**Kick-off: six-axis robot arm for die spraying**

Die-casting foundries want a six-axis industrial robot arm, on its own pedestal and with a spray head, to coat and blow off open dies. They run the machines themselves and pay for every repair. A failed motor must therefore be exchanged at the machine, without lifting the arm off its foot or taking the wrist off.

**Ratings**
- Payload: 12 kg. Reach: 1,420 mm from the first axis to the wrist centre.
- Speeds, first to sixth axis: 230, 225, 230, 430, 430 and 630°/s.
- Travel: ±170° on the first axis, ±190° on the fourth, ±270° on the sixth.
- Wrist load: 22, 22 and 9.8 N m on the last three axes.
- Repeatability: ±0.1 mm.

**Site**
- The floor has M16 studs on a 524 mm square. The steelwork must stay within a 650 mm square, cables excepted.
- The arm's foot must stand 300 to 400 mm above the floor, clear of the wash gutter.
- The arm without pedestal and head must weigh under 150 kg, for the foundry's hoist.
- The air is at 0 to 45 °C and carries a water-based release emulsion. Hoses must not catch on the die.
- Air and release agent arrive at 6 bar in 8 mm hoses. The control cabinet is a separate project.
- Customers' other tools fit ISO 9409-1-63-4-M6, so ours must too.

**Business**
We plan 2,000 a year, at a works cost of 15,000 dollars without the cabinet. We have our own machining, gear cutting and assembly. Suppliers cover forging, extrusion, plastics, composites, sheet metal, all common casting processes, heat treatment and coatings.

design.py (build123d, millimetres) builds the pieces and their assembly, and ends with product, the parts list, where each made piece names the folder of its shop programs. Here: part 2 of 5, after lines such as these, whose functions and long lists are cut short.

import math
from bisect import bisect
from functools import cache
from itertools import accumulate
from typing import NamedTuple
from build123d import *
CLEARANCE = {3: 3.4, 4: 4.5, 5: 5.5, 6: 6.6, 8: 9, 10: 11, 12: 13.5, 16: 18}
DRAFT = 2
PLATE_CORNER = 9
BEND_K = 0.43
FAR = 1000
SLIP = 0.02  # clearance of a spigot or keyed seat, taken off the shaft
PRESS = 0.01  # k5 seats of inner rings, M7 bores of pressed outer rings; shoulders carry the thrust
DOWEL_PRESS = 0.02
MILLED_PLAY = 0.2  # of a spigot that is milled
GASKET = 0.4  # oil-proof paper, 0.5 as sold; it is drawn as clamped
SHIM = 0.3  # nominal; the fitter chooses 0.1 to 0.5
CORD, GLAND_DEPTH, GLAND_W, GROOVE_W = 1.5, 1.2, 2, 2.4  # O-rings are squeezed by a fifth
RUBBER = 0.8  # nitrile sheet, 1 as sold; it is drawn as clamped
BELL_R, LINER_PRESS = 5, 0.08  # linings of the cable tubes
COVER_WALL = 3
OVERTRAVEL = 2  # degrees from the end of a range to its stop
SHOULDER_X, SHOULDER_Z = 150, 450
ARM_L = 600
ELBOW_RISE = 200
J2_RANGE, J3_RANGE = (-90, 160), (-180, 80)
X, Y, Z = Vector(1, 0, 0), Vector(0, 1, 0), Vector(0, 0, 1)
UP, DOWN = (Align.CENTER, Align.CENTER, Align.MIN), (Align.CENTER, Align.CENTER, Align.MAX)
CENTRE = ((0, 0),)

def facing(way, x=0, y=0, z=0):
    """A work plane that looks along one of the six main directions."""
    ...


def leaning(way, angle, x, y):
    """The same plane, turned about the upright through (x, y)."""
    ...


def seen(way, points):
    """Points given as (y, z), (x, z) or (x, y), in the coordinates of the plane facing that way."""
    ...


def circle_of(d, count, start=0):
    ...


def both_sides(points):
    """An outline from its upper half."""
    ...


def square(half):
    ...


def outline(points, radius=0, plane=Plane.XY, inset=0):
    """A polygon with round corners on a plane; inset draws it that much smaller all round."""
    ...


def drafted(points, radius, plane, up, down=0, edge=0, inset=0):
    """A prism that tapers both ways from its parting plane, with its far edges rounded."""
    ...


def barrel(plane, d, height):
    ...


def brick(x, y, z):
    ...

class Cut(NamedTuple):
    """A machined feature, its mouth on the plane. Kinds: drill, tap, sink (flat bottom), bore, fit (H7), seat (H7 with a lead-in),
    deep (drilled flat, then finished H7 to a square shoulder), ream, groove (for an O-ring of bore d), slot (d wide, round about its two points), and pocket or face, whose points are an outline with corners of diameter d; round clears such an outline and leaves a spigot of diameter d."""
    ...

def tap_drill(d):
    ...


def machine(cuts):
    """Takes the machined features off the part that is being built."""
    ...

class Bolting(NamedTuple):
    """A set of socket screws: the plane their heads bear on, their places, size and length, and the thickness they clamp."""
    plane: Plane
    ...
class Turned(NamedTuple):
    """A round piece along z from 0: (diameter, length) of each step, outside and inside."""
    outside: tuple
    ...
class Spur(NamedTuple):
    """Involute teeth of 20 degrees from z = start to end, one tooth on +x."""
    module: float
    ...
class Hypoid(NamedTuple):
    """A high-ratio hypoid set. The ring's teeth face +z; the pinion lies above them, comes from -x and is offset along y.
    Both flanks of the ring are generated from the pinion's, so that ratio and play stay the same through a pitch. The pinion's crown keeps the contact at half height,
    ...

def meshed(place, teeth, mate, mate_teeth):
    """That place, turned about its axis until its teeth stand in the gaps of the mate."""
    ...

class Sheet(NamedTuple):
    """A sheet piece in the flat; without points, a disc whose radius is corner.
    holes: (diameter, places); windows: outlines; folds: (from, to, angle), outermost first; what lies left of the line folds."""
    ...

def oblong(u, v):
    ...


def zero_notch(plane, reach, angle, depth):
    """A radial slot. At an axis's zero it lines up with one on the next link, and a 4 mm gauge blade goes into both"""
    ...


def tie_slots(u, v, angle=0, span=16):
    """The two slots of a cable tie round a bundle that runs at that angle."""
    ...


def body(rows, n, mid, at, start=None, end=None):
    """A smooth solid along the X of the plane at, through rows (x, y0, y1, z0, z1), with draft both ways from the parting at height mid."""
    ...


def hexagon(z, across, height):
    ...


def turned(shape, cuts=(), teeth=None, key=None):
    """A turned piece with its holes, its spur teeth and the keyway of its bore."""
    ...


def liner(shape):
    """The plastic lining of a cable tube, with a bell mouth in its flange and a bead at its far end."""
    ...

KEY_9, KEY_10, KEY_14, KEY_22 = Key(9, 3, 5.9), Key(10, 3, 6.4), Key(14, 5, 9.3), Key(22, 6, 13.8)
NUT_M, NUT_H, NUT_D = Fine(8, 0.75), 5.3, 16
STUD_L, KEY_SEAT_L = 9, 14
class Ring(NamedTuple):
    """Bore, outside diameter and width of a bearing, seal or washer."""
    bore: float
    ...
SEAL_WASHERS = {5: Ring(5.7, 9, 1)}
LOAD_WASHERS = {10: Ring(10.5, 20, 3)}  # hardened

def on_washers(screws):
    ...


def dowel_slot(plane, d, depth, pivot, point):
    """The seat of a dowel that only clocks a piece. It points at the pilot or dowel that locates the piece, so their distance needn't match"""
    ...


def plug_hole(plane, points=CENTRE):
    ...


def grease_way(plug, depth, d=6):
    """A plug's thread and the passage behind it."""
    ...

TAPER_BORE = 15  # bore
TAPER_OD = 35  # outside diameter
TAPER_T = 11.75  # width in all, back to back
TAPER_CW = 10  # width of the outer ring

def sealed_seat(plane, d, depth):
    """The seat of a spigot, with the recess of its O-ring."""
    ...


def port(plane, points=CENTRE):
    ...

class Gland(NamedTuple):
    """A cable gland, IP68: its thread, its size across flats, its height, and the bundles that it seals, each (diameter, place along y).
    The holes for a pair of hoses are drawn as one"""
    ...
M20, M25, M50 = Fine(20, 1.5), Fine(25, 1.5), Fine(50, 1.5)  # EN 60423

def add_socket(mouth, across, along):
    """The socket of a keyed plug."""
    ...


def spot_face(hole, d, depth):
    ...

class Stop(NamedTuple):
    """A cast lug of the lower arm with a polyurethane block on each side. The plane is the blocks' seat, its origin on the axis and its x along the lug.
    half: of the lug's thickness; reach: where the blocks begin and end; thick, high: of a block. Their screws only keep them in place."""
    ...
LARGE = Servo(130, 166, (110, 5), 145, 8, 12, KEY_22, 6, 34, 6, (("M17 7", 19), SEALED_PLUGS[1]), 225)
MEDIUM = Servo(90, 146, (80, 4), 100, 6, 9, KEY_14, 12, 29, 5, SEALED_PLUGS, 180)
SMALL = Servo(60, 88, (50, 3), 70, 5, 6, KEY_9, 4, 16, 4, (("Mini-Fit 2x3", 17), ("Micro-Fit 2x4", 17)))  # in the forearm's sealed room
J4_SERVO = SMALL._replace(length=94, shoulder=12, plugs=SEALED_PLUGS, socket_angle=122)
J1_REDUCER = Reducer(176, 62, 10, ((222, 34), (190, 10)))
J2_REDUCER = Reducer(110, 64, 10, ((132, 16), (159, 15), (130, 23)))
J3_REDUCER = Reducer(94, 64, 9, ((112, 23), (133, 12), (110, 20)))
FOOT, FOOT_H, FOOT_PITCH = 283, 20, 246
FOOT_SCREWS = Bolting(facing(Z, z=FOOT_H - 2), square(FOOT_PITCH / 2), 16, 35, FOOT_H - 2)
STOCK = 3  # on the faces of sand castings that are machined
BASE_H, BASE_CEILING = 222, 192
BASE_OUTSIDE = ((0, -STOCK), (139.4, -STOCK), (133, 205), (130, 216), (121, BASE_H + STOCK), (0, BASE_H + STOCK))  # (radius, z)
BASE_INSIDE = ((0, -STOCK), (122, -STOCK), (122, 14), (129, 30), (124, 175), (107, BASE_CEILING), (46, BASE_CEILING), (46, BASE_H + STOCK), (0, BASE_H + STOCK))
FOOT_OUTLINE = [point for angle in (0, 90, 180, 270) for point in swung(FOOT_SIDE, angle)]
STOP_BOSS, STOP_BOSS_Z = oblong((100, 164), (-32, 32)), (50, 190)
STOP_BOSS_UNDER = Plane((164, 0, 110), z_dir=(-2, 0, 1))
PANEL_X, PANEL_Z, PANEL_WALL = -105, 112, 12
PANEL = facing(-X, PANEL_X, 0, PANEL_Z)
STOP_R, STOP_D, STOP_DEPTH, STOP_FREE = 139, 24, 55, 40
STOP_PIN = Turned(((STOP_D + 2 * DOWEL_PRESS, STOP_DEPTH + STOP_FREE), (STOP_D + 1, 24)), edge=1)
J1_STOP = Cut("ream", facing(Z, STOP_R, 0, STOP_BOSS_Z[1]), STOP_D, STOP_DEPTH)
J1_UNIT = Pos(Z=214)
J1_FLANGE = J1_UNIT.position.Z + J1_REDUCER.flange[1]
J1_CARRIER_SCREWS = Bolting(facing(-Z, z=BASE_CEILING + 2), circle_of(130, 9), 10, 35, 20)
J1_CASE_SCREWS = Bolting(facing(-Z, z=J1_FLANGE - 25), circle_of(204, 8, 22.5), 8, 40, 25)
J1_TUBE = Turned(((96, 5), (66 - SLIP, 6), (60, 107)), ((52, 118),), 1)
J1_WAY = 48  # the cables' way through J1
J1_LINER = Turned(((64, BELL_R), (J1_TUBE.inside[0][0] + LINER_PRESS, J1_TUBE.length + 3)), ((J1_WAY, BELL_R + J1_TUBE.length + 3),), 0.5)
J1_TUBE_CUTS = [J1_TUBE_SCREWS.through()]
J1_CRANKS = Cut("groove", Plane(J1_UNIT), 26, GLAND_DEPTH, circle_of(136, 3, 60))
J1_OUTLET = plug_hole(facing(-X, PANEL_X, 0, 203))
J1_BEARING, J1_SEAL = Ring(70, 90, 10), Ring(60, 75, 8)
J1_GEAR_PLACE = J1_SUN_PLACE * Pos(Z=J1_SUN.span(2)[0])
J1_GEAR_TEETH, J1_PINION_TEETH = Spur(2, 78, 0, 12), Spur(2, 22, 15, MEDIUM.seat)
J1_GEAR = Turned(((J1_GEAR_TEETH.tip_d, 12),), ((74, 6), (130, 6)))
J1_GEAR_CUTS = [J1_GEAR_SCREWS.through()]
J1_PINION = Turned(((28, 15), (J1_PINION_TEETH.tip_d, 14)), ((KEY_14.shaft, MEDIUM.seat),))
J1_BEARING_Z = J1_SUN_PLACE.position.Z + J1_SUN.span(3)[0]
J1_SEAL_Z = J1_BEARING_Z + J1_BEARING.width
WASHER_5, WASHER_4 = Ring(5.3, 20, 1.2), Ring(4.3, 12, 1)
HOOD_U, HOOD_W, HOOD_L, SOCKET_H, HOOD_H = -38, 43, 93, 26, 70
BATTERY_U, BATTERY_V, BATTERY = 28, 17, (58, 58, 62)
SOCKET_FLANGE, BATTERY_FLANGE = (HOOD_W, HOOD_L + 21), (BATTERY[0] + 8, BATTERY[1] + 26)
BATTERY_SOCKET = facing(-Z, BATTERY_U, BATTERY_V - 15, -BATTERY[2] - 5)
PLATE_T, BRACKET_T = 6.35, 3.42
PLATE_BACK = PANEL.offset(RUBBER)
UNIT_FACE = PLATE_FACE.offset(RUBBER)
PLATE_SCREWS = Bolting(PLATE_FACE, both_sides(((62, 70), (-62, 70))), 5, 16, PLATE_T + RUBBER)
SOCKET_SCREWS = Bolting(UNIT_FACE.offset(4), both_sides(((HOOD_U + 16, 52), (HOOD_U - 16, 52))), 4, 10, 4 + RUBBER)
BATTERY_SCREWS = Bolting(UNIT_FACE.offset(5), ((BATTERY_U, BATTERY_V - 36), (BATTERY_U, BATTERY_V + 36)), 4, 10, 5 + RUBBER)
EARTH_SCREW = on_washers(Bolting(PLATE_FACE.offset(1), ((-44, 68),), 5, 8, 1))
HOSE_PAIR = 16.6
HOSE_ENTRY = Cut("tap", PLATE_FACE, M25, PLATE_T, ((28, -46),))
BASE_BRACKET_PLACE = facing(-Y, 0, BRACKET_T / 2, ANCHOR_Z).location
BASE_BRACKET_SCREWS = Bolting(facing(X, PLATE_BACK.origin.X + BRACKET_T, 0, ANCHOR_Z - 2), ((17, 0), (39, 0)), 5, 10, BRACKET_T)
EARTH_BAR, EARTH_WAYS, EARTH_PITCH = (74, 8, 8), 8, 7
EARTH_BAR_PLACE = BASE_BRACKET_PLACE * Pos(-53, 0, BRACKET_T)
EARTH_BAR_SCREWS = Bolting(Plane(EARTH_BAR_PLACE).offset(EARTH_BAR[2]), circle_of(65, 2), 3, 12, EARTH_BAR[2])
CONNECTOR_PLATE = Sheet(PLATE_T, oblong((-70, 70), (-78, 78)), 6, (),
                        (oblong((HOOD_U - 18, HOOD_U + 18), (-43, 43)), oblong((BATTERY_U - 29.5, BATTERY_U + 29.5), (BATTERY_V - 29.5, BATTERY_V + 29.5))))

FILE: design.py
CONNECTOR_PLATE_CUTS = [cut.within(PLATE_BACK.location) for cut in (*[screws.tapped(PLATE_T) for screws in (SOCKET_SCREWS, BATTERY_SCREWS, EARTH_SCREW, BASE_BRACKET_SCREWS)], HOSE_ENTRY, PLATE_SCREWS.through())]
OPENING_U, OPENING_V, OPENING_CORNER = 60, (-61, 72), 7
OPENING_SIDE = ((OPENING_U - OPENING_CORNER, OPENING_V[0]), (OPENING_U, OPENING_V[0] + OPENING_CORNER), (OPENING_U, OPENING_V[1] - 2 * OPENING_CORNER), (OPENING_U - 2 * OPENING_CORNER, OPENING_V[1]))
PLATE_GASKET = Sheet(RUBBER, CONNECTOR_PLATE.points, CONNECTOR_PLATE.corner, ((CLEARANCE[5], PLATE_SCREWS.points),), ((*OPENING_SIDE, *((-u, v) for u, v in OPENING_SIDE[::-1])),))


def socket_gasket_sheet():
    left, step, right = HOOD_U - SOCKET_FLANGE[0] / 2 - 1.5, HOOD_U + SOCKET_FLANGE[0] / 2 + 1.5, BATTERY_U + BATTERY_FLANGE[0] / 2 + 1.5
    top, ledge, bottom = -SOCKET_FLANGE[1] / 2, BATTERY_V - BATTERY_FLANGE[1] / 2, BATTERY_V + BATTERY_FLANGE[1] / 2
    return Sheet(RUBBER, ((left, top), (step, top), (step, ledge), (right, ledge), (right, bottom), (left, bottom)), 3,
                 ((CLEARANCE[4], SOCKET_SCREWS.points + BATTERY_SCREWS.points),), CONNECTOR_PLATE.windows)


def base_bracket_sheet():
    fold = PLATE_BACK.origin.X + Sheet(BRACKET_T, (), 0).setback
    low, high = -10, 10
    return Sheet(BRACKET_T, oblong((fold - 46, 16), (low, high)), 3, (), tie_slots(0, 0, 90), (((fold, low), (fold, high), -90),))


SOCKET_GASKET, BASE_BRACKET = socket_gasket_sheet(), base_bracket_sheet()
BASE_BRACKET_CUTS = [cut.within(BASE_BRACKET_PLACE) for cut in (BASE_BRACKET_SCREWS.through(), EARTH_BAR_SCREWS.tapped(BRACKET_T))]

BASE_CUTS = [
    Cut("face", facing(-Z, z=-STOCK), 64, STOCK, square(FOOT / 2 + 40)),
    J1_CARRIER_SCREWS.sunk(3),
    Cut("face", facing(Z, z=BASE_H + STOCK), 64, STOCK, square(FOOT / 2 + 50)),
    Cut("seat", facing(Z, z=BASE_H), J1_REDUCER.carrier_d, BASE_H - J1_UNIT.position.Z),
    Cut("bore", Plane(J1_UNIT), 100, 23),
    Cut("drill", Plane(J1_UNIT), CLEARANCE[10], J1_CARRIER_SCREWS.grip, J1_CARRIER_SCREWS.points),
    J1_CRANKS, Cut("drill", Plane(J1_UNIT), 6, 11, J1_CRANKS.points[1:2]),
    Cut("face", J1_STOP.plane.offset(32), 34, 32, oblong((-13, 50), (-66, 66))), J1_STOP,
    zero_notch(facing(Z, z=BASE_H), (112, 132), -90, 3),
    FOOT_SCREWS.sunk(3), FOOT_SCREWS.through(),
    Cut("face", PANEL.offset(8), 34, 8, oblong((-110, 110), (-125, 82))),
    Cut("pocket", PANEL, 24, PANEL_WALL + 1, oblong((-OPENING_U, OPENING_U), OPENING_V)),
    PLATE_SCREWS.tapped(PANEL_WALL), *grease_way(J1_OUTLET, 42),
]


def base_outside():
    with BuildPart() as base:
        revolve(outline(BASE_OUTSIDE, plane=Plane.XZ), Axis.Z)
        split(bisect_by=Plane(Pos(PANEL_X - 7, 0, FOOT_H) * Rot(Y=91.5)))
        add(drafted(STOP_BOSS, 22, facing(Z, z=STOP_BOSS_Z[0]), STOP_BOSS_Z[1] - STOP_BOSS_Z[0] + STOCK).split(STOP_BOSS_UNDER))
        add(drafted(FOOT_OUTLINE, 14, facing(Z, z=-STOCK), FOOT_H + STOCK, edge=3))
    return base.part


def base_room():
    with BuildPart() as room:
        revolve(outline(BASE_INSIDE, plane=Plane.XZ), Axis.Z)
        split(bisect_by=facing(X, PANEL_X + PANEL_WALL))
        add(barrel(J1_STOP.plane.reverse(), 2 * STOP_D, STOP_DEPTH + 16), mode=Mode.SUBTRACT)
    return room.part


def make_base():
    with BuildPart() as base:
        add(base_outside())
        add(base_room(), mode=Mode.SUBTRACT)
        machine(BASE_CUTS)
    return base.part


def make_stop_pin():
    return turned(STOP_PIN)


def make_j1_cable_tube():
    return turned(J1_TUBE, J1_TUBE_CUTS)


def make_j1_tube_liner():
    return liner(J1_LINER)


def make_j1_centre_gear():
    return turned(J1_GEAR, J1_GEAR_CUTS, J1_GEAR_TEETH)


def make_j1_pinion():
    return turned(J1_PINION, teeth=J1_PINION_TEETH, key=KEY_14)


def make_connector_plate():
    return CONNECTOR_PLATE.formed(CONNECTOR_PLATE_CUTS)


def make_plate_gasket():
    return PLATE_GASKET.formed()


def make_socket_gasket():
    return SOCKET_GASKET.formed()


def make_base_bracket():
    return BASE_BRACKET.formed(BASE_BRACKET_CUTS)


def make_earth_bar():
    """Each wire goes in along y, under a clamping screw of its own."""
    with BuildPart() as bar:
        Box(*EARTH_BAR, align=UP)
        with Locations((0, 0, EARTH_BAR[2])), GridLocations(EARTH_PITCH, 0, EARTH_WAYS, 1):
            Cylinder(2.8, 3, align=UP)
        with Locations(facing(Y, z=EARTH_BAR[2] / 2)), GridLocations(EARTH_PITCH, 0, EARTH_WAYS, 1):
            Hole(2.1)
        machine([EARTH_BAR_SCREWS.within(EARTH_BAR_PLACE).through()])
    return bar.part


INSERT, LEVER_PIVOT, LEVER_CATCH = (34, 84), (24, 14), (32, SOCKET_H + 9)


def lever_pins(v, z):
    return [barrel(facing(X, HOOD_U - HOOD_W / 2 - 2, side * v, z), 5, HOOD_W + 4) for side in (1, -1)]


def make_locking_lever():
    with BuildPart() as lever:
        extrude(outline(((17, 8), (30, 8), (53, 22), (53, 34), (27, 42)), 4, facing(X, HOOD_U)), HOOD_W / 2 + 0.8, both=True)
        with Locations((HOOD_U, 0)):
            Box(HOOD_W, 104.4, 100, mode=Mode.SUBTRACT)
        add([lever_pins(*pin)[0] for pin in (LEVER_PIVOT, LEVER_CATCH)], mode=Mode.SUBTRACT)
    return lever.part


def make_socket():
    """Bulkhead housing of the heavy-duty connector, size 16 B, with its insert."""
    with BuildPart() as socket:
        with Locations((HOOD_U, 0)):
            Box(*SOCKET_FLANGE, SOCKET_SCREWS.grip - RUBBER, align=UP)
            Box(HOOD_W, HOOD_L, SOCKET_H, align=UP)
            Box(*INSERT, 8, align=DOWN)
            Box(*INSERT, SOCKET_H + 10, align=UP)
        fillet(socket.edges().filter_by(Axis.Z), 3)
        add(lever_pins(*LEVER_PIVOT))
        machine([SOCKET_SCREWS.within(UNIT_FACE.location).through()])
    return socket.part


# The power cable takes the hood's upper entry, the signal cable the lower; the glands' corners pass each other as they are turned
POWER_GLAND = Gland(M25, 30, 22, ((18, 0),))
HOOD_GLAND = Gland(M25, 27, 22, ((16, 0),))
HOOD_ENTRIES = Cut("tap", facing(Z, HOOD_U, 0, SOCKET_H + HOOD_H), M25, HOOD_GLAND.thread + 1, ((0, -22), (0, 12)))


def make_hood():
    """Its hood, with four pins for the levers and two cable entries."""
    with BuildPart() as hood:
        loft([outline(oblong((HOOD_U - HOOD_W / 2, HOOD_U + HOOD_W / 2), (-half, half)), 5, Plane.XY.offset(SOCKET_H + z)) for z, half in ((0, HOOD_L / 2), (30, HOOD_L / 2), (HOOD_H, 40))], ruled=True)
        add(lever_pins(*LEVER_CATCH))
        with Locations((HOOD_U, 0, SOCKET_H)):
            Box(INSERT[0] + 0.2, INSERT[1] + 0.2, 12, align=UP, mode=Mode.SUBTRACT)
        machine([HOOD_ENTRIES])
    return hood.part


def make_battery_box():
    with BuildPart() as box:
        with Locations((BATTERY_U, BATTERY_V)):
            Box(*BATTERY, align=DOWN)
            Box(*BATTERY_FLANGE, BATTERY_SCREWS.grip - RUBBER, align=UP)
            Box(BATTERY[0], BATTERY[1], 10, align=UP)
        fillet(box.edges().filter_by(Axis.Z), 5)
        add_socket(BATTERY_SOCKET, 11, 23)
        machine([BATTERY_SCREWS.within(UNIT_FACE.location).through()])
    return box.part


# ---------------------------------------------------------------- turret and J2

DECK_Z, TURRET_TOP = 330, 532
TURRET_HUB = ((0, J1_FLANGE - STOCK), (119, J1_FLANGE - STOCK), (123, 263), (122, 286), (114, 298), (101, 322), (89, DECK_Z + 6), (0, DECK_Z + 6))  # (radius, z)
# A standpipe is pressed into a collar of the deck, with sealant. It roofs the J1 seal and the cable tube, and its gland shuts the base and grips harness and hoses 10 from the axis
COLLAR_D, COLLAR_TOP, PIPE_D, PIPE_FOOT, PIPE_TOP = 68, 352, 58, 331, 425
STANDPIPE = Turned(((PIPE_D + 0.07, COLLAR_TOP - PIPE_FOOT), (PIPE_D - 1, PIPE_TOP - COLLAR_TOP)), ((tap_drill(M50), PIPE_TOP - PIPE_FOOT),), 1)
J1_GLAND = Gland(M50, 55, 36, ((19, -9.5), (HOSE_PAIR, 10.5)), 9)
J1_GLAND_PLACE = Pos(Z=PIPE_TOP)
PIPE_THREAD = Cut("tap", facing(Z, z=STANDPIPE.length), M50, J1_GLAND.thread + 3)
TURRET_ROOM = ((0, J1_FLANGE - STOCK), (85, J1_FLANGE - STOCK), (85, 301), (82, 304), (J1_WAY / 2, 304), (J1_WAY / 2, COLLAR_TOP), (0, COLLAR_TOP))
WALL_Y = (-35, 15)
TURRET_WALL = ((40, 300), (110, 266), (150, 276), (243, 372), (243, TURRET_TOP + STOCK), (92, TURRET_TOP + STOCK), (58, 490))  # (x, z)
TURRET_CHIN = ((70, 290), (112, 262), (152, 270), (240, 346), (240, 362), (70, 362))
CHIN_Y = (-34, 92)
CHIN_POCKET = ((122, 300), (160, 292), (220, 346), (122, 346))
MOTOR_PAD = oblong((-62, 62), (270, DECK_Z + 7))
J1_MOTOR = Plane((0, J1_GEAR_TEETH.radius + J1_PINION_TEETH.radius, DECK_Z), X, -Z).location
J1_MOTOR_SCREWS = MEDIUM.bolting(J1_MOTOR)
J1_ROTOR = meshed(J1_MOTOR, J1_PINION_TEETH.teeth, J1_GEAR_PLACE, J1_GEAR_TEETH.teeth)
J1_END_SCREW = Bolting(facing(Z, z=MEDIUM.shoulder + MEDIUM.seat + WASHER_5.width), CENTRE, MEDIUM.end_m, 12, 1.7)
EYE = facing(Z, 196, -12, TURRET_TOP)
TRANSPORT_HOLE = Cut("tap", facing(Z, 23, -98, 306), 12, 16)  # for the shipping bracket
RIM_PAD = oblong((32, 54), (J1_FLANGE + 1, 286))  # (x, z), for the mastering fixture

CARRIER_Y = -76  # faces of the J2 and J3 carriers
J2_UNIT = facing(Y, SHOULDER_X, CARRIER_Y, SHOULDER_Z).location
J2_CASE_SCREWS = Bolting(facing(-Y, SHOULDER_X, CARRIER_Y + J2_REDUCER.flange[0], SHOULDER_Z), circle_of(146, 16, 11.25), 6, 25, 15)
J2_CASE_CUTS = [J2_CASE_SCREWS.within(J2_UNIT).through()]
J2_MOTOR = facing(-Y, SHOULDER_X, 0, SHOULDER_Z).location  # its flange is sunk into the wall
J2_MOTOR_SCREWS = LARGE.bolting(J2_MOTOR)
J2_SLEEVE, J2_INPUT_TEETH = 36, Spur(1.5, 14, 48, 64)
J2_END_SCREW = Bolting(facing(Z, z=J2_INPUT_TEETH.end), CENTRE, LARGE.end_m, 35, 24)
# Each grease room has an inlet and an outlet, on opposite sides of its gears
J1_INLET = plug_hole(facing(Z, -71, 33, DECK_Z))
J2_INLET = plug_hole(facing(Z, SHOULDER_X - 36, -8, TURRET_TOP))
ARM_J2_FACE = -72
J2_STOP = Stop(Plane((0, ARM_J2_FACE, 0), Z, Y), 18, (83, 118), 30, 30)
J2_LUG_Y, J2_LUG_T, J2_LUG_DRAFT = -67, 26, 2  # the turret's two lugs
J2_ENDS = [(Pos(SHOULDER_X, 0, SHOULDER_Z) * Rot(Y=limit + side * OVERTRAVEL), side) for limit, side in zip(J2_RANGE, (-1, 1))]
J2_LUGS = [J2_STOP.face(*end, -J2_LUG_DRAFT) + J2_STOP.face(*end, J2_LUG_T)[::-1] for end in J2_ENDS]
STOP_ARM = ((-156, J1_FLANGE + 1), (-100, J1_FLANGE + 1), (-100, 304), (-156, 285))
STOP_LUG, STOP_LUG_HALF = oblong((-155, -123), (236, 275)), 8
J1_SEAT = sealed_seat(facing(-Z, z=J1_FLANGE), J1_REDUCER.spigot[0], J1_REDUCER.spigot[1] + 1)
J1_MOTOR_SEAT = sealed_seat(Plane(J1_MOTOR).reverse(), MEDIUM.spigot[0], MEDIUM.spigot[1] + 1)
J2_SEAT = sealed_seat(facing(-Y, SHOULDER_X, WALL_Y[0], SHOULDER_Z), J2_REDUCER.spigot[0], J2_REDUCER.spigot[1] + 1)
J2_MOTOR_SEAT = sealed_seat(Plane(J2_MOTOR).reverse(), LARGE.spigot[0], 7)

TURRET_COVER = ((-96, 42), (50, 42), (82, -2), (254, -2), (254, 178), (-96, 178))  # (x, y) at its rim
COVER_RIM, COVER_TOP = 364, 533
COVER_FRONT = Plane(Pos(TURRET_COVER[3][0], 0, COVER_RIM) * Rot(Y=-DRAFT) * facing(X).location)
COVER_FRONT_SCREW = on_washers(Bolting(COVER_FRONT, ((52, 17),), 5, 12, COVER_WALL))
COVER_LUG = oblong((228, 255), (355, 392))
POST_STUD = 10
LONG_POST, SHORT_POST = (COVER_TOP - COVER_WALL - DECK_Z, POST_STUD), (105, POST_STUD)
TURRET_COVER_SCREWS = on_washers(Bolting(facing(Z, z=COVER_TOP), ((-54, 62), (54, 62)), 6, 12, COVER_WALL))
TURRET_POSTS = Cut("tap", facing(Z, z=DECK_Z), 6, POST_STUD + 2, TURRET_COVER_SCREWS.points)
TURRET_BRACKET_PLACE = Pos(Z=DECK_Z)
TURRET_BRACKET_SCREWS = Bolting(facing(Z, z=DECK_Z + BRACKET_T), ((-68, -36), (-68, 0)), 6, 12, BRACKET_T)

TURRET_CUTS = [
    Cut("bore", facing(-Z, z=J1_FLANGE - STOCK), 243, STOCK),
    *J1_SEAT,
    Cut("bore", facing(-Z, z=J1_FLANGE + 11), J1_REDUCER.carrier_d + 4, 9),
    Cut("bore", facing(-Z, z=J1_BEARING_Z - 3), 104, 3),
    Cut("seat", facing(-Z, z=J1_BEARING_Z), J1_BEARING.od, J1_BEARING.width),
    Cut("bore", facing(-Z, z=J1_SEAL_Z), 82, 1),
    Cut("seat", facing(-Z, z=J1_SEAL_Z + 1), J1_SEAL.od, J1_SEAL.width),
    J1_CASE_SCREWS.tapped(), zero_notch(facing(-Z, z=J1_FLANGE), (112, 128), 90, 4),
    *[Cut("face", facing(Z, z=DECK_Z + 7), 34, 7, deck) for deck in (oblong((-130, -COLLAR_D / 2 - 1), (-125, 180)), oblong((-70, 66), (50, 180)))],
    Cut("bore", facing(-Z, z=J1_SEAL_Z + 1 + J1_SEAL.width), J1_SEAL.bore + 4, 3),
    Cut("bore", facing(Z, z=COLLAR_TOP + 1), COLLAR_D + 1, 2), Cut("seat", facing(Z, z=COLLAR_TOP - 1), PIPE_D, COLLAR_TOP - 1 - PIPE_FOOT), Cut("bore", facing(Z, z=PIPE_FOOT), PIPE_D - 4, 4),
    spot_face(TRANSPORT_HOLE, 20, 28), TRANSPORT_HOLE,
    *J1_MOTOR_SEAT,
    Cut("sink", Plane(J1_MOTOR).reverse().offset(-5), 50, 46),
    J1_MOTOR_SCREWS.tapped(), TURRET_BRACKET_SCREWS.tapped(),
    TURRET_POSTS,
    Cut("face", facing(Z, z=TURRET_TOP + STOCK), 64, STOCK, oblong((50, 280), (-80, 60))),
    Cut("tap", EYE, 10, 19),
    *grease_way(J1_INLET, 28), *grease_way(J2_INLET, 41, 5),
    Cut("bore", facing(-Y, SHOULDER_X, WALL_Y[0] - STOCK, SHOULDER_Z), 162, STOCK),
    *J2_SEAT,
    J2_CASE_SCREWS.tapped(), zero_notch(facing(-Y, SHOULDER_X, WALL_Y[0] - STOCK, SHOULDER_Z), (82, 98), 0, 4),
    Cut("pocket", facing(Y, SHOULDER_X, WALL_Y[1] + STOCK, SHOULDER_Z), 17, WALL_Y[1] + STOCK, square(LARGE.frame / 2 + 2)),
    J2_MOTOR_SEAT[0], Cut("fit", Plane(J2_MOTOR).offset(7), LARGE.spigot[0], 7),
    J2_MOTOR_SCREWS.tapped(),
    Cut("face", COVER_FRONT.offset(2), 34, COVER_WALL + 2, oblong((-30, 90), (-25, 45))), COVER_FRONT_SCREW.tapped(),
    Cut("tap", Plane((243, -26, 433), Y, COVER_FRONT.z_dir), 5, 9),  # for the mastering fixture
]


def turret_outside():
    parting = facing(Y)
    with BuildPart() as turret:
        revolve(outline(TURRET_HUB, plane=Plane.XZ), Axis.Z)
        for side in (1, -1):
            split(bisect_by=Plane(Pos(Z=DECK_Z + 4.5) * Rot(X=180 + side * 1.2)))
        add(barrel(facing(-Z, z=COLLAR_TOP), COLLAR_D, COLLAR_TOP - DECK_Z))
        add(drafted(seen(-Y, RIM_PAD), 5, facing(-Y, y=-100), 21, edge=1))
        add(drafted(seen(Y, TURRET_WALL), 16, parting, WALL_Y[1] + STOCK, STOCK - WALL_Y[0], 5))
        add(drafted(seen(Y, TURRET_CHIN), 9, parting, CHIN_Y[1], -CHIN_Y[0], 4))
        add(drafted(seen(Y, MOTOR_PAD), 9, parting, 150, 10, 3))
        add(drafted(seen(Y, STOP_ARM), 5, parting, 14, 14, 3))
        add(drafted(seen(Y, STOP_LUG), 4, parting, STOP_LUG_HALF, STOP_LUG_HALF, 1))
        for lug in J2_LUGS:
            add(drafted(seen(Y, lug), 6, parting, 8, -J2_LUG_Y, 2))
        add(drafted(seen(Y, COVER_LUG), 7, parting, 64, 0, 3))
        add(drafted(seen(-Y, CHIN_POCKET), 7, facing(-Y, y=CHIN_Y[1]), CHIN_Y[1] - 1), mode=Mode.SUBTRACT)
    return turret.part


def turret_rooms():
    """The gear room of J1, and the grease room of J2."""
    j2 = Turned(((122, 27), (116, 6), (102, 8), (128, 15)), edge=0)
    return [Solid.revolve(outline(TURRET_ROOM, plane=Plane.XZ), 360, Axis.Z), facing(Y, SHOULDER_X, WALL_Y[0] - STOCK, SHOULDER_Z) * Solid.revolve(j2.section(), 360, Axis.Z)]


def make_turret():
    with BuildPart() as turret:
        add(turret_outside())
        add(turret_rooms(), mode=Mode.SUBTRACT)
        machine(TURRET_CUTS)
    return turret.part


def turret_cover_body(wall=0):
    return drafted(TURRET_COVER, 20, facing(Z, z=COVER_RIM), COVER_TOP - COVER_RIM - wall, edge=10 - wall, inset=wall)


def turret_cover_opening():
    """The cover's side is open toward the turret's wall, and has a notch for the motors' wires."""
    notch = outline(((-80, COVER_RIM - 20), (-26, COVER_RIM - 20), (-30, 418), (-76, 418)), 8, facing(-Y, y=35))
    return [brick((0, FAR), (-FAR, WALL_Y[1] + 4), (0, FAR)), Solid.extrude(notch, Y * 18)]


TURRET_COVER_CUTS = [TURRET_COVER_SCREWS.through(), COVER_FRONT_SCREW.through()]


def make_turret_cover():
    with BuildPart() as cover:
        add(turret_cover_body())
        add([turret_cover_body(COVER_WALL), *turret_cover_opening()], mode=Mode.SUBTRACT)
        machine(TURRET_COVER_CUTS)
    return cover.part


def make_post(length, stud):
    """Hexagon standoff M6, male and female."""
    with BuildPart() as post:
        hexagon(0, 10, length)
        Cylinder(3, stud, align=DOWN)
        machine([post_hole(length)])
    return post.part


def post_hole(length):
    return Cut("tap", facing(Z, z=length), 6, 12)


TURRET_BRACKET = Sheet(BRACKET_T, ((-80, 24), (-80, -48), (-28, -48), (-28, -122), (16, -122), (50, -90), (72, -90), (72, -40), (92, -14), (92, 34), (64, 34), (40, 24)), 4, ((CLEARANCE[6], TURRET_BRACKET_SCREWS.points),),
                       (*tie_slots(80, 20), *tie_slots(60, -74), *tie_slots(0, -104, 40)), (((-39.5, 24), (-39.5, -48), 90),))


def make_standpipe():
    return turned(STANDPIPE, [PIPE_THREAD])


def make_turret_bracket():
    return TURRET_BRACKET.formed()


# ---------------------------------------------------------------- lower arm and J3

ALONG_ARM = Plane((0, 0, 0), Z, X)  # rows (z, -y inside, -y outside, x0, x1)
ARM_ROWS = ((-88, 75, 136, -88, 88), (20, 75, 138, -87, 87), (95, 76, 158, -70, 70), (205, 118, 198, -53, 53), (245, 122, 202, -52, 52),
            (460, 122, 202, -52, 52), (500, 122, 199, -66, 66), (550, 122, 186, -76, 76), (590, 122, 180, -77, 77), (677, 122, 180, -77, 77))
ARM_ROOM_ROWS = ((-72, 96, 128, -76, 76), (20, 96, 130, -76, 76), (95, 92, 149, -61, 61), (205, 127, 189, -45, 45), (245, 130, 194, -44, 44),
                 (460, 130, 194, -44, 44), (492, 134, 190, -50, 50), (522, 138, 184, -54, 54))
ARM_J3_FACE = CARRIER_Y - J3_REDUCER.flange[1]
ARM_WINDOWS = [(facing(-Y, 0, -115, 0), 44), (facing(Y, 0, -140, 290), 40), (facing(Y, 0, -140, 420), 40)]
J2_CARRIER = facing(Y, y=CARRIER_Y).location
# The screws stand on hardened washers, so that the casting keeps their preload, and a dowel clocks the arm and backs up the friction
J2_WALL, CARRIER_DOWEL = 16.5, (10, 24)
J2_CARRIER_SCREWS = Bolting(facing(-Y, y=CARRIER_Y - J2_WALL - LOAD_WASHERS[10].width), circle_of(88, 9), 10, 35, J2_WALL + LOAD_WASHERS[10].width)
J2_DOWEL, J3_DOWEL = circle_of(88, 1, 180), circle_of(66, 1, 22.5)
CARRIER_DOWEL_D, CARRIER_HOLE_L = CARRIER_DOWEL[0] + PRESS, 13  # the m6 dowel is pressed to the floor of the carrier's H7 hole


def carrier_hole(points):
    return Cut("ream", facing(-Z), CARRIER_DOWEL[0], CARRIER_HOLE_L, seen(-Z, points))


def link_slot(carrier, points, depth=CARRIER_DOWEL[1] / 2):
    return dowel_slot(Plane(carrier), CARRIER_DOWEL_D, depth, *CENTRE, *points)


J2_CARRIER_CUTS = [J2_CARRIER_SCREWS.within(J2_CARRIER).tapped(), carrier_hole(J2_DOWEL), Cut("bore", facing(-Z), J2_SLEEVE + 2, J2_REDUCER.length)]
# The carrier's bore is open to the grease: an O-ring inside the screws keeps the joint dry, and the outlet lies in the middle of the arm's wall
J2_GROOVE = Cut("groove", Plane(J2_CARRIER), 66, GLAND_DEPTH)
J2_OUTLET = plug_hole(facing(-Y, y=CARRIER_Y - 18))
J3_UNIT = facing(-Y, 0, CARRIER_Y, ARM_L).location
J3_CASE_SCREWS = Bolting(facing(Y, 0, CARRIER_Y - J3_REDUCER.flange[0], ARM_L), circle_of(123, 16, 11.25), 5, 20, 12)
J3_CASE_CUTS = [J3_CASE_SCREWS.within(J3_UNIT).through()]
ARM_PAD_Y, ARM_PADS = -205, (212, 505)
ARM_COVER_T = 3.42
ARM_COVER_SCREWS = Bolting(facing(-Y, y=ARM_PAD_Y - ARM_COVER_T), tuple((x, z) for z in ARM_PADS for x in (-35, 35)), 6, 12, ARM_COVER_T)
J3_INLET = plug_hole(facing(-Y, 24, -177, ARM_L + 6))
ARM_EARTH = on_washers(Bolting(facing(-Y, -26, -184, 541), CENTRE, 5, 10, 1))  # on a ring terminal 1 thick
J3_STOP_ANGLE = 25  # its lug is turned to the rear, which brings the elbow's lug clear of the cables
J3_STOP = Stop(Plane(Pos(0, ARM_J3_FACE, ARM_L) * Rot(Y=J3_STOP_ANGLE) * Plane((0, 0, 0), -Z, Y).location), 18, (67, 97), 25, 18)
# Pads and lugs of both stops as cast: (y, z), and how far they reach to the front and to the rear
STOP_PADS = ((oblong((-104, -69), (72, 121)), 50, 50), (oblong((-88, -42), (82, 119)), 20, 20), (oblong((-140, -114), (494, 558)), 13, 70), (oblong((-130, -102), (507, 548)), 3, 54))
HUB_CHEEK, HUB_CHEEK_HALF = ((-191, 505), (-183, 490), (-150, 488), (-135, 500), (-135, 540), (-178, 540)), 69  # (y, z): the J3 hub ends in a crease
HUB_BEVEL, HUB_BEVEL_Z = ((78, -183), (120, -183), (120, -121)), 575  # (radius, y) of the bevel over its crown, and the height of its centre
ZERO_PAD = oblong((-128, -103), (53, 68))  # for the mastering fixture
J3_SEAT = sealed_seat(facing(Y, 0, ARM_J3_FACE, ARM_L), J3_REDUCER.spigot[0], J3_REDUCER.spigot[1] + 1)

ARM_CUTS = [
    Cut("bore", facing(Y, y=ARM_J2_FACE + STOCK), 160, STOCK),
    Cut("seat", facing(Y, y=ARM_J2_FACE), J2_REDUCER.carrier_d, ARM_J2_FACE - CARRIER_Y),
    Cut("drill", facing(Y, y=CARRIER_Y), CLEARANCE[10], 22, J2_CARRIER_SCREWS.points),
    J2_GROOVE, link_slot(J2_CARRIER, J2_DOWEL), Cut("bore", facing(Y, 0, ARM_J3_FACE + 19, ARM_L), 139, 19),
    *J3_SEAT,
    J3_CASE_SCREWS.tapped(),
    J2_CARRIER_SCREWS.sunk(54, LOAD_WASHERS[10].width)._replace(d=LOAD_WASHERS[10].od + 1), spot_face(J2_OUTLET, 16, 4), *grease_way(J2_OUTLET, J2_CARRIER_SCREWS.grip),
    *[Cut("face", facing(-Y, 0, ARM_PAD_Y - STOCK, z), 34, STOCK, oblong((-64, 64), (-22, 22))) for z in ARM_PADS],
    ARM_COVER_SCREWS.tapped(24),
    spot_face(J3_INLET, 16, 5), J3_INLET, spot_face(ARM_EARTH.tapped(), 18, 9), ARM_EARTH.tapped(),
    *J2_STOP.cuts, *J3_STOP.cuts,
    zero_notch(facing(Y, y=ARM_J2_FACE), (70, 92), 0, 11), zero_notch(facing(Y, 0, ARM_J3_FACE, ARM_L), (67, 82), 180, 9),
]


@cache
def arm_outside():
    with BuildPart() as arm:
        add(body(ARM_ROWS, (6, 6), 0, ALONG_ARM, (88, "y"), (77, "y")))
        revolve(outline(HUB_BEVEL, plane=facing(Z, z=HUB_BEVEL_Z)), Axis((0, 0, HUB_BEVEL_Z), -Y), 180, mode=Mode.SUBTRACT)
        add(drafted(HUB_CHEEK, 8, facing(X), HUB_CHEEK_HALF, HUB_CHEEK_HALF, 2))
        add(Solid.make_cone(78, 66, 20, facing(Y, y=ARM_J2_FACE + STOCK - 20)))
        add(Solid.make_cone(73, 68, 18, facing(Y, 0, ARM_J3_FACE + STOCK - 18, ARM_L)))
        for points, front, rear in STOP_PADS:
            add(drafted(points, 4, facing(X), front, rear))
        add(drafted(ZERO_PAD, 3, facing(X, 70), 14))
        for z in ARM_PADS:
            add(drafted(oblong((ARM_PAD_Y - STOCK, -176), (z - 11, z + 11)), 4, facing(X), 43, 43))
    return arm.part


@cache
def arm_rooms():
    """The arm's hollow with its three core windows, and the grease room behind the J3 reducer."""
    with BuildPart() as room:
        add(body(ARM_ROOM_ROWS, (5, 5), 0, ALONG_ARM, (72, "y"), (12, "flat")))
        add([barrel(plane, d, 56) for plane, d in ARM_WINDOWS])
    return [room.part, facing(-Y, 0, ARM_J3_FACE + STOCK, ARM_L) * Solid.revolve(Turned(((102, 48),), edge=3).section(), 360, Axis.Z)]


def make_lower_arm():
    with BuildPart() as arm:
        add(arm_outside())
        add(arm_rooms(), mode=Mode.SUBTRACT)
        machine(ARM_CUTS)
    return arm.part


# The cable cover is a hat section with a tie tab at each end; its flat has u across the arm and v along it
HAT_CROWN, HAT_RISE, HAT_EDGE, HAT_FROM, HAT_TO = 21, 41.5, 61, 200, 517
TAB_HALF, TAB_FROM, TAB_TO, TAB_BEND, TAB_ANGLE = 15.5, 120, 562, 186, 20
TOP_BEND, TOP_ANGLE, TIE_EDGE, HAT_TIES = 528, 40, 12, (250, 460)
ARM_COVER_HALF = ((TAB_HALF, TAB_FROM), (TAB_HALF, HAT_FROM), (HAT_EDGE, HAT_FROM), (HAT_EDGE, HAT_TO), (TAB_HALF, HAT_TO), (TAB_HALF, TAB_TO))


def arm_cover_sheet():
    """The flat, and the height of the crown's underside over the pads."""
    radius = Sheet(ARM_COVER_T, (), 0).radius
    allowance = math.pi / 2 * (radius + BEND_K * ARM_COVER_T)
    height = HAT_RISE - HAT_CROWN - allowance + 2 * radius + ARM_COVER_T
    folds = [((side * u, HAT_TO), (side * u, HAT_FROM))[::side] + (angle,) for u, angle in ((HAT_RISE, 90), (HAT_CROWN, -90)) for side in (1, -1)]
    slots = [slot for v in (TAB_FROM + TIE_EDGE, TAB_BEND - 20, *HAT_TIES, TAB_TO - TIE_EDGE) for slot in tie_slots(0, v, 90, 13)]
    return Sheet(ARM_COVER_T, (*ARM_COVER_HALF, *((-u, v) for u, v in ARM_COVER_HALF[::-1])), 1.5, (), slots,
                 (*folds, ((TAB_HALF, TAB_BEND), (-TAB_HALF, TAB_BEND), -TAB_ANGLE), ((-TAB_HALF, TOP_BEND), (TAB_HALF, TOP_BEND), TOP_ANGLE))), height


ARM_COVER, HAT_H = arm_cover_sheet()
ARM_COVER_PLACE = facing(-Y, y=ARM_PAD_Y - HAT_H).location
ARM_COVER_CUTS = [ARM_COVER_SCREWS.within(ARM_COVER_PLACE).through()]
WARNING_PLATE = Sheet(2, oblong((-201, -103), (274, 454)), 2)
WARNING_PLACE = facing(X, ARM_ROWS[4][4] + 0.05).location


def make_arm_cable_cover():
    return ARM_COVER.formed(ARM_COVER_CUTS)


def make_warning_plate():
    return WARNING_PLATE.formed()


# ---------------------------------------------------------------- elbow housing and J4

FINE_STOCK = 2  # on the machined faces of the smaller castings
HEAD_REAR, HEAD_FRONT, HEAD_TOP = 68, 185, 98
HEAD_OUTLINE = both_sides(((92, 37), (36, HEAD_TOP + FINE_STOCK), (0, HEAD_TOP + FINE_STOCK + 0.9), (-36, HEAD_TOP + FINE_STOCK), (-92, 37)))  # (y, z)
HEAD_ROWS = ((HEAD_REAR - FINE_STOCK, 0, 12), (125, 0, 12), (HEAD_FRONT + FINE_STOCK, 13, 76))  # x, inset, corner radius
ELBOW_WALL_Y = (-79, -44)
ELBOW_WALL = ((-70, -171), (-70, -229), (-29, -270), (32, -270), (150, -160), (150, -104), (76, -104), (52, -127), (-29, -127))  # (x, z)
ELBOW_DECK_Z = -130
ELBOW_NECK = oblong((74, 180), (-120, -48))
ELBOW_CASE = ((54, -139), (183, -139), (183, -97), (112, -97), (54, -106))
J3_LUG_Y, J3_LUG_DRAFT = -118, 2  # one lug meets both of the arm's buffers
J3_ENDS = [(Pos(Z=-ELBOW_RISE) * Rot(Y=side * OVERTRAVEL - limit) * Pos(Z=-ARM_L), side) for limit, side in zip(J3_RANGE, (1, -1))]
J3_LUG = [point for end in J3_ENDS for point in (J3_STOP.face(*end, -J3_LUG_DRAFT) + J3_STOP.face(*end, 10)[1:])[::end[1]]]
HEAD_PAD = oblong((88, 126), (8, 42))
ELBOW_FLANK = leaning(Y, 15, 60, ELBOW_WALL_Y[0] - FINE_STOCK)
J3_CARRIER = facing(-Y, 0, CARRIER_Y, -ELBOW_RISE).location
# A hard steel ring spreads the screws' preload over the casting, and shuts the dowel in
J3_WALL, PRESSURE_RING_T = 15, 3.04
J3_CARRIER_SCREWS = Bolting(facing(Y, 0, CARRIER_Y + J3_WALL + PRESSURE_RING_T, -ELBOW_RISE), circle_of(62, 8), 8, 30, J3_WALL + PRESSURE_RING_T)
J3_PRESSURE_RING = Sheet(PRESSURE_RING_T, (), MEDIUM.spigot[0] / 2 - 0.5, ((42, CENTRE), (8.5, J3_CARRIER_SCREWS.points)))
J3_MOTOR = Plane((0, ELBOW_WALL_Y[1], -ELBOW_RISE), -Z, -Y).location
J3_MOTOR_SCREWS = MEDIUM.bolting(J3_MOTOR)
J3_SLEEVE, J3_INPUT_TEETH = 28, Spur(1.25, 14, 80, 96)
J3_END_SCREW = Bolting(facing(Z, z=J3_INPUT_TEETH.end), CENTRE, MEDIUM.end_m, 65, 55)
J3_GROOVE = Cut("groove", Plane(J3_CARRIER), MEDIUM.spigot[0], GLAND_DEPTH)
J3_OUTLET = plug_hole(facing(-X, ELBOW_WALL[0][0] + 1, -55, -ELBOW_RISE))
J3_CARRIER_CUTS = [J3_CARRIER_SCREWS.within(J3_CARRIER).tapped(), carrier_hole(J3_DOWEL), Cut("bore", facing(-Z), J3_SLEEVE + 2, J3_REDUCER.length)]

# A motor under the housing turns a spur pair, whose wheel sits on the upright hypoid pinion; the ring is screwed to the forearm through the main bearing
J4_BEARING, J4_NECK, J4_SEAL = Ring(56, 142, 15), (95, -0.5, 33), Ring(95, 110, 8)
J4_BEARING_X = 156
J4_BEARING_PLACE = facing(X, J4_BEARING_X).location
J4_SHOULDER = J4_BEARING_X + J4_BEARING.width
J4_OUTER_SCREWS = Bolting(facing(X, HEAD_FRONT - 5), circle_of(130, 10, 18), 5, 16, HEAD_FRONT - 5 - J4_SHOULDER)
J4_SET = Hypoid(48, 2, 91, 111, 25, 6.5, 0.8, 14, 0.03, 0.02)
J4_TUBE_PILOT, J4_RING_FLOOR = (56, 3), 12
J4_RING = Turned(((J4_BEARING.bore - SLIP, 4 + SHIM), (J4_SET.outer_d, 13 + J4_SET.addendum - SHIM)),
                 ((50, J4_RING_FLOOR - 3.5), (J4_TUBE_PILOT[0], 3.5 - GLAND_DEPTH), (J4_TUBE_PILOT[0] + 2 * GLAND_W, GLAND_DEPTH), (J4_SET.inner_d, 5 + J4_SET.addendum)), 0.3)
J4_RING_BACK = J4_BEARING_X + J4_NECK[1] - SHIM
J4_RING_PLACE = Plane((J4_RING_BACK + J4_RING.span(0)[1], 0, 0), Z, -X).location
J4_TUBE = Turned(((J4_TUBE_PILOT[0] - SLIP, J4_TUBE_PILOT[1]), (80, 3), (55, 82)), ((52, 5), (50, 83)))  # its recess takes the lining's bead
J4_TUBE_PLACE = J4_RING_PLACE * Pos(Z=J4_RING_FLOOR - J4_TUBE_PILOT[1])
J4_LINER = Turned(((60, BELL_R), (J4_TUBE.inside[-1][0] + LINER_PRESS, J4_TUBE.length - 1)), ((46, BELL_R + J4_TUBE.length - 1),), 0.5)
J4_INNER_SCREWS = Bolting(Plane(J4_RING_PLACE).offset(J4_RING_FLOOR + 4), circle_of(68, 8, 22.5), 5, 55, 12 + J4_NECK[2] - J4_NECK[1])
J4_SHIM = Sheet(SHIM, (), 46, ((J4_BEARING.bore + 0.4, CENTRE), (CLEARANCE[5], J4_INNER_SCREWS.points)))  # sets the backlash
J4_TUBE_CUTS = [Cut("drill", facing(-Z, z=J4_TUBE_PILOT[1]), CLEARANCE[5], J4_TUBE.outside[1][1], J4_INNER_SCREWS.points)]
J4_RING_CUTS = [J4_INNER_SCREWS.within(J4_RING_PLACE).through(4, 12)]
J4_OUTER_CUTS = [J4_OUTER_SCREWS.within(J4_BEARING_PLACE).tapped(J4_BEARING.width)]
J4_INNER_CUTS = [J4_INNER_SCREWS.within(J4_BEARING_PLACE).through()]
J4_REAR_SEAL = Ring(55, 70, 8)
REAR_COVER, REAR_COVER_T, REAR_SPIGOT = both_sides(((93, 37), (38, HEAD_TOP), (-38, HEAD_TOP), (-93, 37))), 4, (158, 10)
REAR_COVER_PLACE = facing(X, HEAD_REAR).location
REAR_FACE = facing(-X, HEAD_REAR)
REAR_SCREWS = Bolting(REAR_FACE.offset(REAR_COVER_T), circle_of(178, 8, 22.5), 5, 12, REAR_COVER_T)
REAR_SEAT = sealed_seat(REAR_FACE, REAR_SPIGOT[0], REAR_SPIGOT[1] + 3)

# The pinion's bearings stand back to back on a spacer. The wheel's hub is drawn against the shaft's shoulder, and the shim under it sets the preload
TAPER_SPACER, TAPER_SHIM = Turned(((TAPER_OD - 0.2, 10),), ((28, 10),)), Ring(TAPER_BORE, 21, SHIM)
TAPER_SHOULDER = 31
J4_PINION = Turned(((NUT_M, STUD_L), (KEY_9.shaft - SLIP, KEY_SEAT_L - 0.5), (TAPER_BORE + PRESS, SHIM + 2 * TAPER_T + TAPER_SPACER.length), (19, 18.5),
                    (J4_SET.root_d - 0.3, 6), (J4_SET.tip_d, J4_SET.face)), edge=0.3)
J4_PINION_PLACE = J4_RING_PLACE * J4_SET.pinion_place(J4_RING.length, J4_PINION.length)
FLIP = Rot(X=180)
J4_JOURNAL = J4_PINION.span(2)
J4_TAPERS = [J4_PINION_PLACE * Pos(Z=J4_JOURNAL[1] - TAPER_T), J4_PINION_PLACE * Pos(Z=J4_JOURNAL[0] + SHIM + TAPER_T) * FLIP]
# The cups stand proud of their seat by more than their widths can fall short, so the retainer always clamps them against the shoulder
CUP_NIP = 0.4
J4_CUP_FACE = Plane(J4_TAPERS[1]).offset(TAPER_CW)
J4_PINION_MOUTH = J4_CUP_FACE.offset(-CUP_NIP)
J4_SEAT_L = 2 * TAPER_CW + TAPER_SPACER.length - CUP_NIP
HUB_L, TEETH_L = 8, 8
SMALL_TEETH, MIDDLE_TEETH, WHEEL_TEETH = (Spur(1, count, HUB_L, HUB_L + TEETH_L) for count in (20, 26, 60))
GEAR_L = HUB_L + TEETH_L


def gear_blank(teeth, hub_d=15):
    return Turned(((hub_d, HUB_L), (teeth.tip_d, TEETH_L)), ((KEY_9.shaft, GEAR_L),), 0.3)


SMALL_GEAR, MIDDLE_GEAR, J4_WHEEL = gear_blank(SMALL_TEETH), gear_blank(MIDDLE_TEETH), gear_blank(WHEEL_TEETH, 19)
J4_WHEEL_PLACE = J4_PINION_PLACE * Pos(Z=J4_JOURNAL[0]) * FLIP
J4_PINION_XY = tuple(J4_PINION_PLACE.position)[:2]
J4_MOTOR_XY = (J4_PINION_XY[0] - WHEEL_TEETH.radius - SMALL_TEETH.radius, J4_PINION_XY[1])
MOTOR_WALL = 12  # plates and walls that carry a small motor
J4_MOTOR_Z = J4_WHEEL_PLACE.position.Z - GEAR_L - HUB_L - J4_SERVO.shoulder
J4_PLATE_Z = J4_MOTOR_Z + GASKET
J4_CASE_Z = J4_PLATE_Z + MOTOR_WALL + GASKET
J4_MOTOR = Pos(*J4_MOTOR_XY, J4_MOTOR_Z)
J4_ROTOR = meshed(J4_MOTOR, SMALL_TEETH.teeth, J4_WHEEL_PLACE, WHEEL_TEETH.teeth)
SMALL_END_SCREW = Bolting(facing(Z, z=SMALL.seat + WASHER_4.width), CENTRE, SMALL.end_m, 10, 1.5, button=True)
RETAINER_T = 4.76
J4_RETAINER_SCREWS = Bolting(J4_CUP_FACE.offset(RETAINER_T), circle_of(46, 3), 4, 12, RETAINER_T + CUP_NIP)
J4_RETAINER = Sheet(RETAINER_T, (), 31, ((4.8, J4_RETAINER_SCREWS.points), (TAPER_SHOULDER, CENTRE)))
J4_PLATE = oblong((56, 179), (-19, 69))
J4_PLATE_POINTS, J4_DOWELS = ((170, -9), (170, 59), (64, -11), (64, 61), (104, -11), (104, 61)), ((84, -11), (156, 61))
DOWEL_D, DOWEL_L = 5, 12
J4_PLATE_SCREWS = Bolting(facing(-Z, z=J4_PLATE_Z + 6), seen(-Z, J4_PLATE_POINTS), 5, 16, 6 + GASKET)
J4_GASKET = Sheet(GASKET, J4_PLATE, PLATE_CORNER, ((CLEARANCE[5], J4_PLATE_POINTS + J4_DOWELS),),
                  ([(J4_PINION_XY[0] + u, J4_PINION_XY[1] + v) for u, v in both_sides(((33, 9), (24, 24), (9, 33), (-9, 33), (-53, 11)))],))
ELBOW_POSTS = Cut("tap", facing(-Z, z=J4_PLATE_Z), 6, MOTOR_WALL, seen(-Z, ((117, -12), (117, 62))))

ELBOW_COVER_FLOOR = J4_PLATE_Z - SHORT_POST[0] - COVER_WALL  # the posts hold it clear of the hot J3 motor
ELBOW_COVER_SCREWS = on_washers(Bolting(facing(-Z, z=ELBOW_COVER_FLOOR), ELBOW_POSTS.points, 6, 12, COVER_WALL))
J4_PLUGS = [plug_hole(facing(Z, 108, 0, HEAD_TOP)), plug_hole(facing(Y, 108, 91, -15))]
ELBOW_BRACKET_SCREWS = Bolting(facing(Z, z=ELBOW_DECK_Z + BRACKET_T), ((-14, -60), (38, -56)), 6, 12, BRACKET_T)
ELBOW_BRACKET_PLACE = Pos(Z=ELBOW_DECK_Z)
ELBOW_TIES = ((129, -104.5, 150), (12, -22, 90), (106, -112, 160))
VALVE_POINTS, VALVE_NUT = ((-95, -35), (-47, 17)), (4, 7, 5, 1.8)
ELBOW_BRACKET = Sheet(BRACKET_T, ((-104, 26), (-104, -50), (-20, -84), (20, -100), (88, -100), (94, -126), (142, -126), (142, -73), (168, -68), (168, -54), (128, -4), (114, -4), (114, -88),
                                  (98, -88), (92, -76), (47, -86), (47, -38), (28, -10), (-36, -10), (-36, 26)), 4,
                      ((CLEARANCE[6], ELBOW_BRACKET_SCREWS.points), (CLEARANCE[4], VALVE_POINTS)), [slot for tie in ELBOW_TIES for slot in tie_slots(*tie)], (((114, -82), (142, -82), -90),))
VALVE = ((-100, -42), (-40, 22), (ELBOW_DECK_Z + BRACKET_T, -72))
VALVE_SOCKET = facing(X, VALVE[0][1] + 3, 6, -105)
VALVE_SCREWS = Bolting(facing(Z, z=VALVE[2][1] + BRACKET_T), VALVE_POINTS, 4, 70, VALVE[2][1] + BRACKET_T - VALVE[2][0])
VALVE_PORTS = [port(facing(Y, -73, VALVE[1][1], -100), square(10)), port(facing(-Y, -71, VALVE[1][0], -100), circle_of(24, 2))]
# A slotted bracket on the valve block leads the wrist's wires back, and its upright holds them in line with the J4 bore
J4_ANCHOR, J4_LEAD = (-140, -9, -6), (-122, 6)  # the ties on its upright and on its foot
J4_BRACKET_PLACE = Pos(Z=VALVE[2][1])


def j4_bracket_sheet():
    (x, y, z), setback = J4_ANCHOR, Sheet(BRACKET_T, (), 0).setback
    fold = y - 5.5 - BRACKET_T + setback
    tie = fold - (z - VALVE[2][1] - setback)
    rear, front, middle = x - 10, x + 22, VALVE[0][0] - 3
    return Sheet(BRACKET_T, ((rear, 25), (rear, tie - 15), (front, tie - 15), (front, fold + 7), (middle, fold + 7), (middle, -43), (-84, -43), (-39, 6), (-39, 25)), 3,
                 ((CLEARANCE[4], VALVE_POINTS),), (*tie_slots(x, tie, 0, 12), *tie_slots(*J4_LEAD, 0, 12)), (((front, fold), (rear, fold), 90),))


J4_BRACKET = j4_bracket_sheet()
SPIGOT_FACE = facing(Z, z=REAR_SPIGOT[1])
REAR_COVER_CUTS = [Cut("round", SPIGOT_FACE, REAR_SPIGOT[0] - MILLED_PLAY, REAR_SPIGOT[1], square(110)), Cut("seat", SPIGOT_FACE, J4_REAR_SEAL.od, J4_REAR_SEAL.width),
                   Cut("bore", SPIGOT_FACE, 58, REAR_SPIGOT[1] + REAR_COVER_T), REAR_SCREWS.within(REAR_COVER_PLACE).through()]


def motor_seat(place):
    """Spigot bore and blind screw holes of a small motor."""
    return [Cut("seat", Plane(place).offset(GASKET).reverse(), SMALL.spigot[0], MOTOR_WALL + 0.5), SMALL.bolting(place).tapped()]


def dowel_holes(plane, points):
    """Where a pair of dowels is pressed in."""
    return Cut("ream", plane, DOWEL_D - DOWEL_PRESS, DOWEL_L / 2, points)


def dowel_seats(plane, points, depth=DOWEL_L / 2 + 1):
    """What slides over such a pair: a reamed hole for the first, and a slot for the second."""
    return Cut("ream", plane, DOWEL_D, depth, points[:1]), dowel_slot(plane, DOWEL_D, depth, *points)


J4_DOWEL_HOLES = dowel_holes(facing(-Z, z=J4_CASE_Z), seen(-Z, J4_DOWELS))
J4_PLATE_CUTS = [*motor_seat(J4_MOTOR), J4_PLATE_SCREWS.sunk(6), J4_PLATE_SCREWS.through(), ELBOW_POSTS, *dowel_seats(facing(Z, z=J4_PLATE_Z + MOTOR_WALL), J4_DOWELS)]
J3_MOTOR_SEAT = sealed_seat(Plane(J3_MOTOR).reverse(), MEDIUM.spigot[0], ELBOW_WALL_Y[1] - CARRIER_Y - J3_WALL)
ELBOW_CUTS = [
    Cut("face", REAR_FACE.offset(FINE_STOCK), 34, FINE_STOCK, oblong((-115, 115), (-120, 103))),
    *REAR_SEAT,
    Cut("bore", facing(-X, J4_BEARING_X - 2), J4_BEARING.od + 1, 2), Cut("fit", facing(-X, J4_BEARING_X), J4_BEARING.od + 2 * SLIP, J4_BEARING.width),
    REAR_SCREWS.tapped(),
    Cut("bore", facing(X, HEAD_FRONT + FINE_STOCK), 190, FINE_STOCK),
    Cut("seat", facing(X, HEAD_FRONT), J4_SEAL.od, J4_SEAL.width),
    Cut("bore", facing(X, HEAD_FRONT - J4_SEAL.width), 102, 7),
    J4_OUTER_SCREWS.sunk(5, SEAL_WASHERS[5].width), J4_OUTER_SCREWS.through(),
    Cut("bore", facing(-Y, 0, ELBOW_WALL_Y[0] - FINE_STOCK, -ELBOW_RISE), 118, FINE_STOCK),
    Cut("seat", facing(-Y, 0, ELBOW_WALL_Y[0], -ELBOW_RISE), J3_REDUCER.carrier_d, CARRIER_Y - ELBOW_WALL_Y[0]),
    Cut("bore", Plane(J3_CARRIER), 34, J3_WALL + 1), J3_GROOVE, link_slot(J3_CARRIER, J3_DOWEL, J3_WALL + 1),
    Cut("drill", Plane(J3_CARRIER), CLEARANCE[8], J3_WALL, J3_CARRIER_SCREWS.points),
    Cut("face", facing(Y, 0, ELBOW_WALL_Y[1] + FINE_STOCK, -ELBOW_RISE), 17, FINE_STOCK, square(47)),
    *J3_MOTOR_SEAT,
    J3_MOTOR_SCREWS.tapped(),
    Cut("face", facing(-Z, z=J4_CASE_Z - 7), 34, 7, seen(-Z, oblong((36, 200), (-22, 90)))),
    Cut("bore", facing(-Z, *J4_PINION_XY, J4_CASE_Z), WHEEL_TEETH.tip_d + 4, J4_PINION_MOUTH.origin.Z - J4_CASE_Z),
    Cut("sink", facing(-Z, *J4_MOTOR_XY, J4_CASE_Z), SMALL_TEETH.tip_d + 3, 22),
    Cut("seat", J4_PINION_MOUTH, TAPER_OD, J4_SEAT_L),
    Cut("sink", J4_PINION_MOUTH.offset(-J4_SEAT_L), TAPER_SHOULDER, 12),
    J4_RETAINER_SCREWS.tapped(), J4_PLATE_SCREWS.tapped(), J4_DOWEL_HOLES,
    Cut("face", facing(Z, z=HEAD_TOP + FINE_STOCK), 34, FINE_STOCK, oblong((45, 160), (-60, 60))),
    spot_face(J4_PLUGS[1], 16, 3), *grease_way(J4_PLUGS[0], 22), *grease_way(J4_PLUGS[1], 22), spot_face(J3_OUTLET, 16, 2), *grease_way(J3_OUTLET, 31),
    zero_notch(facing(-Y, 0, ELBOW_WALL_Y[0] - FINE_STOCK, -ELBOW_RISE), (60, 75), 180, 4), zero_notch(facing(X, HEAD_FRONT), (58, 72), 0, 2),
    Cut("face", facing(Z, z=ELBOW_DECK_Z + STOCK), 34, STOCK, oblong((-50, 48), (-100, -20))),
    ELBOW_BRACKET_SCREWS.tapped(),
]
ELBOW_CORE_Y = ELBOW_WALL_Y[1] - 3  # a core forms the wall's inner side from here
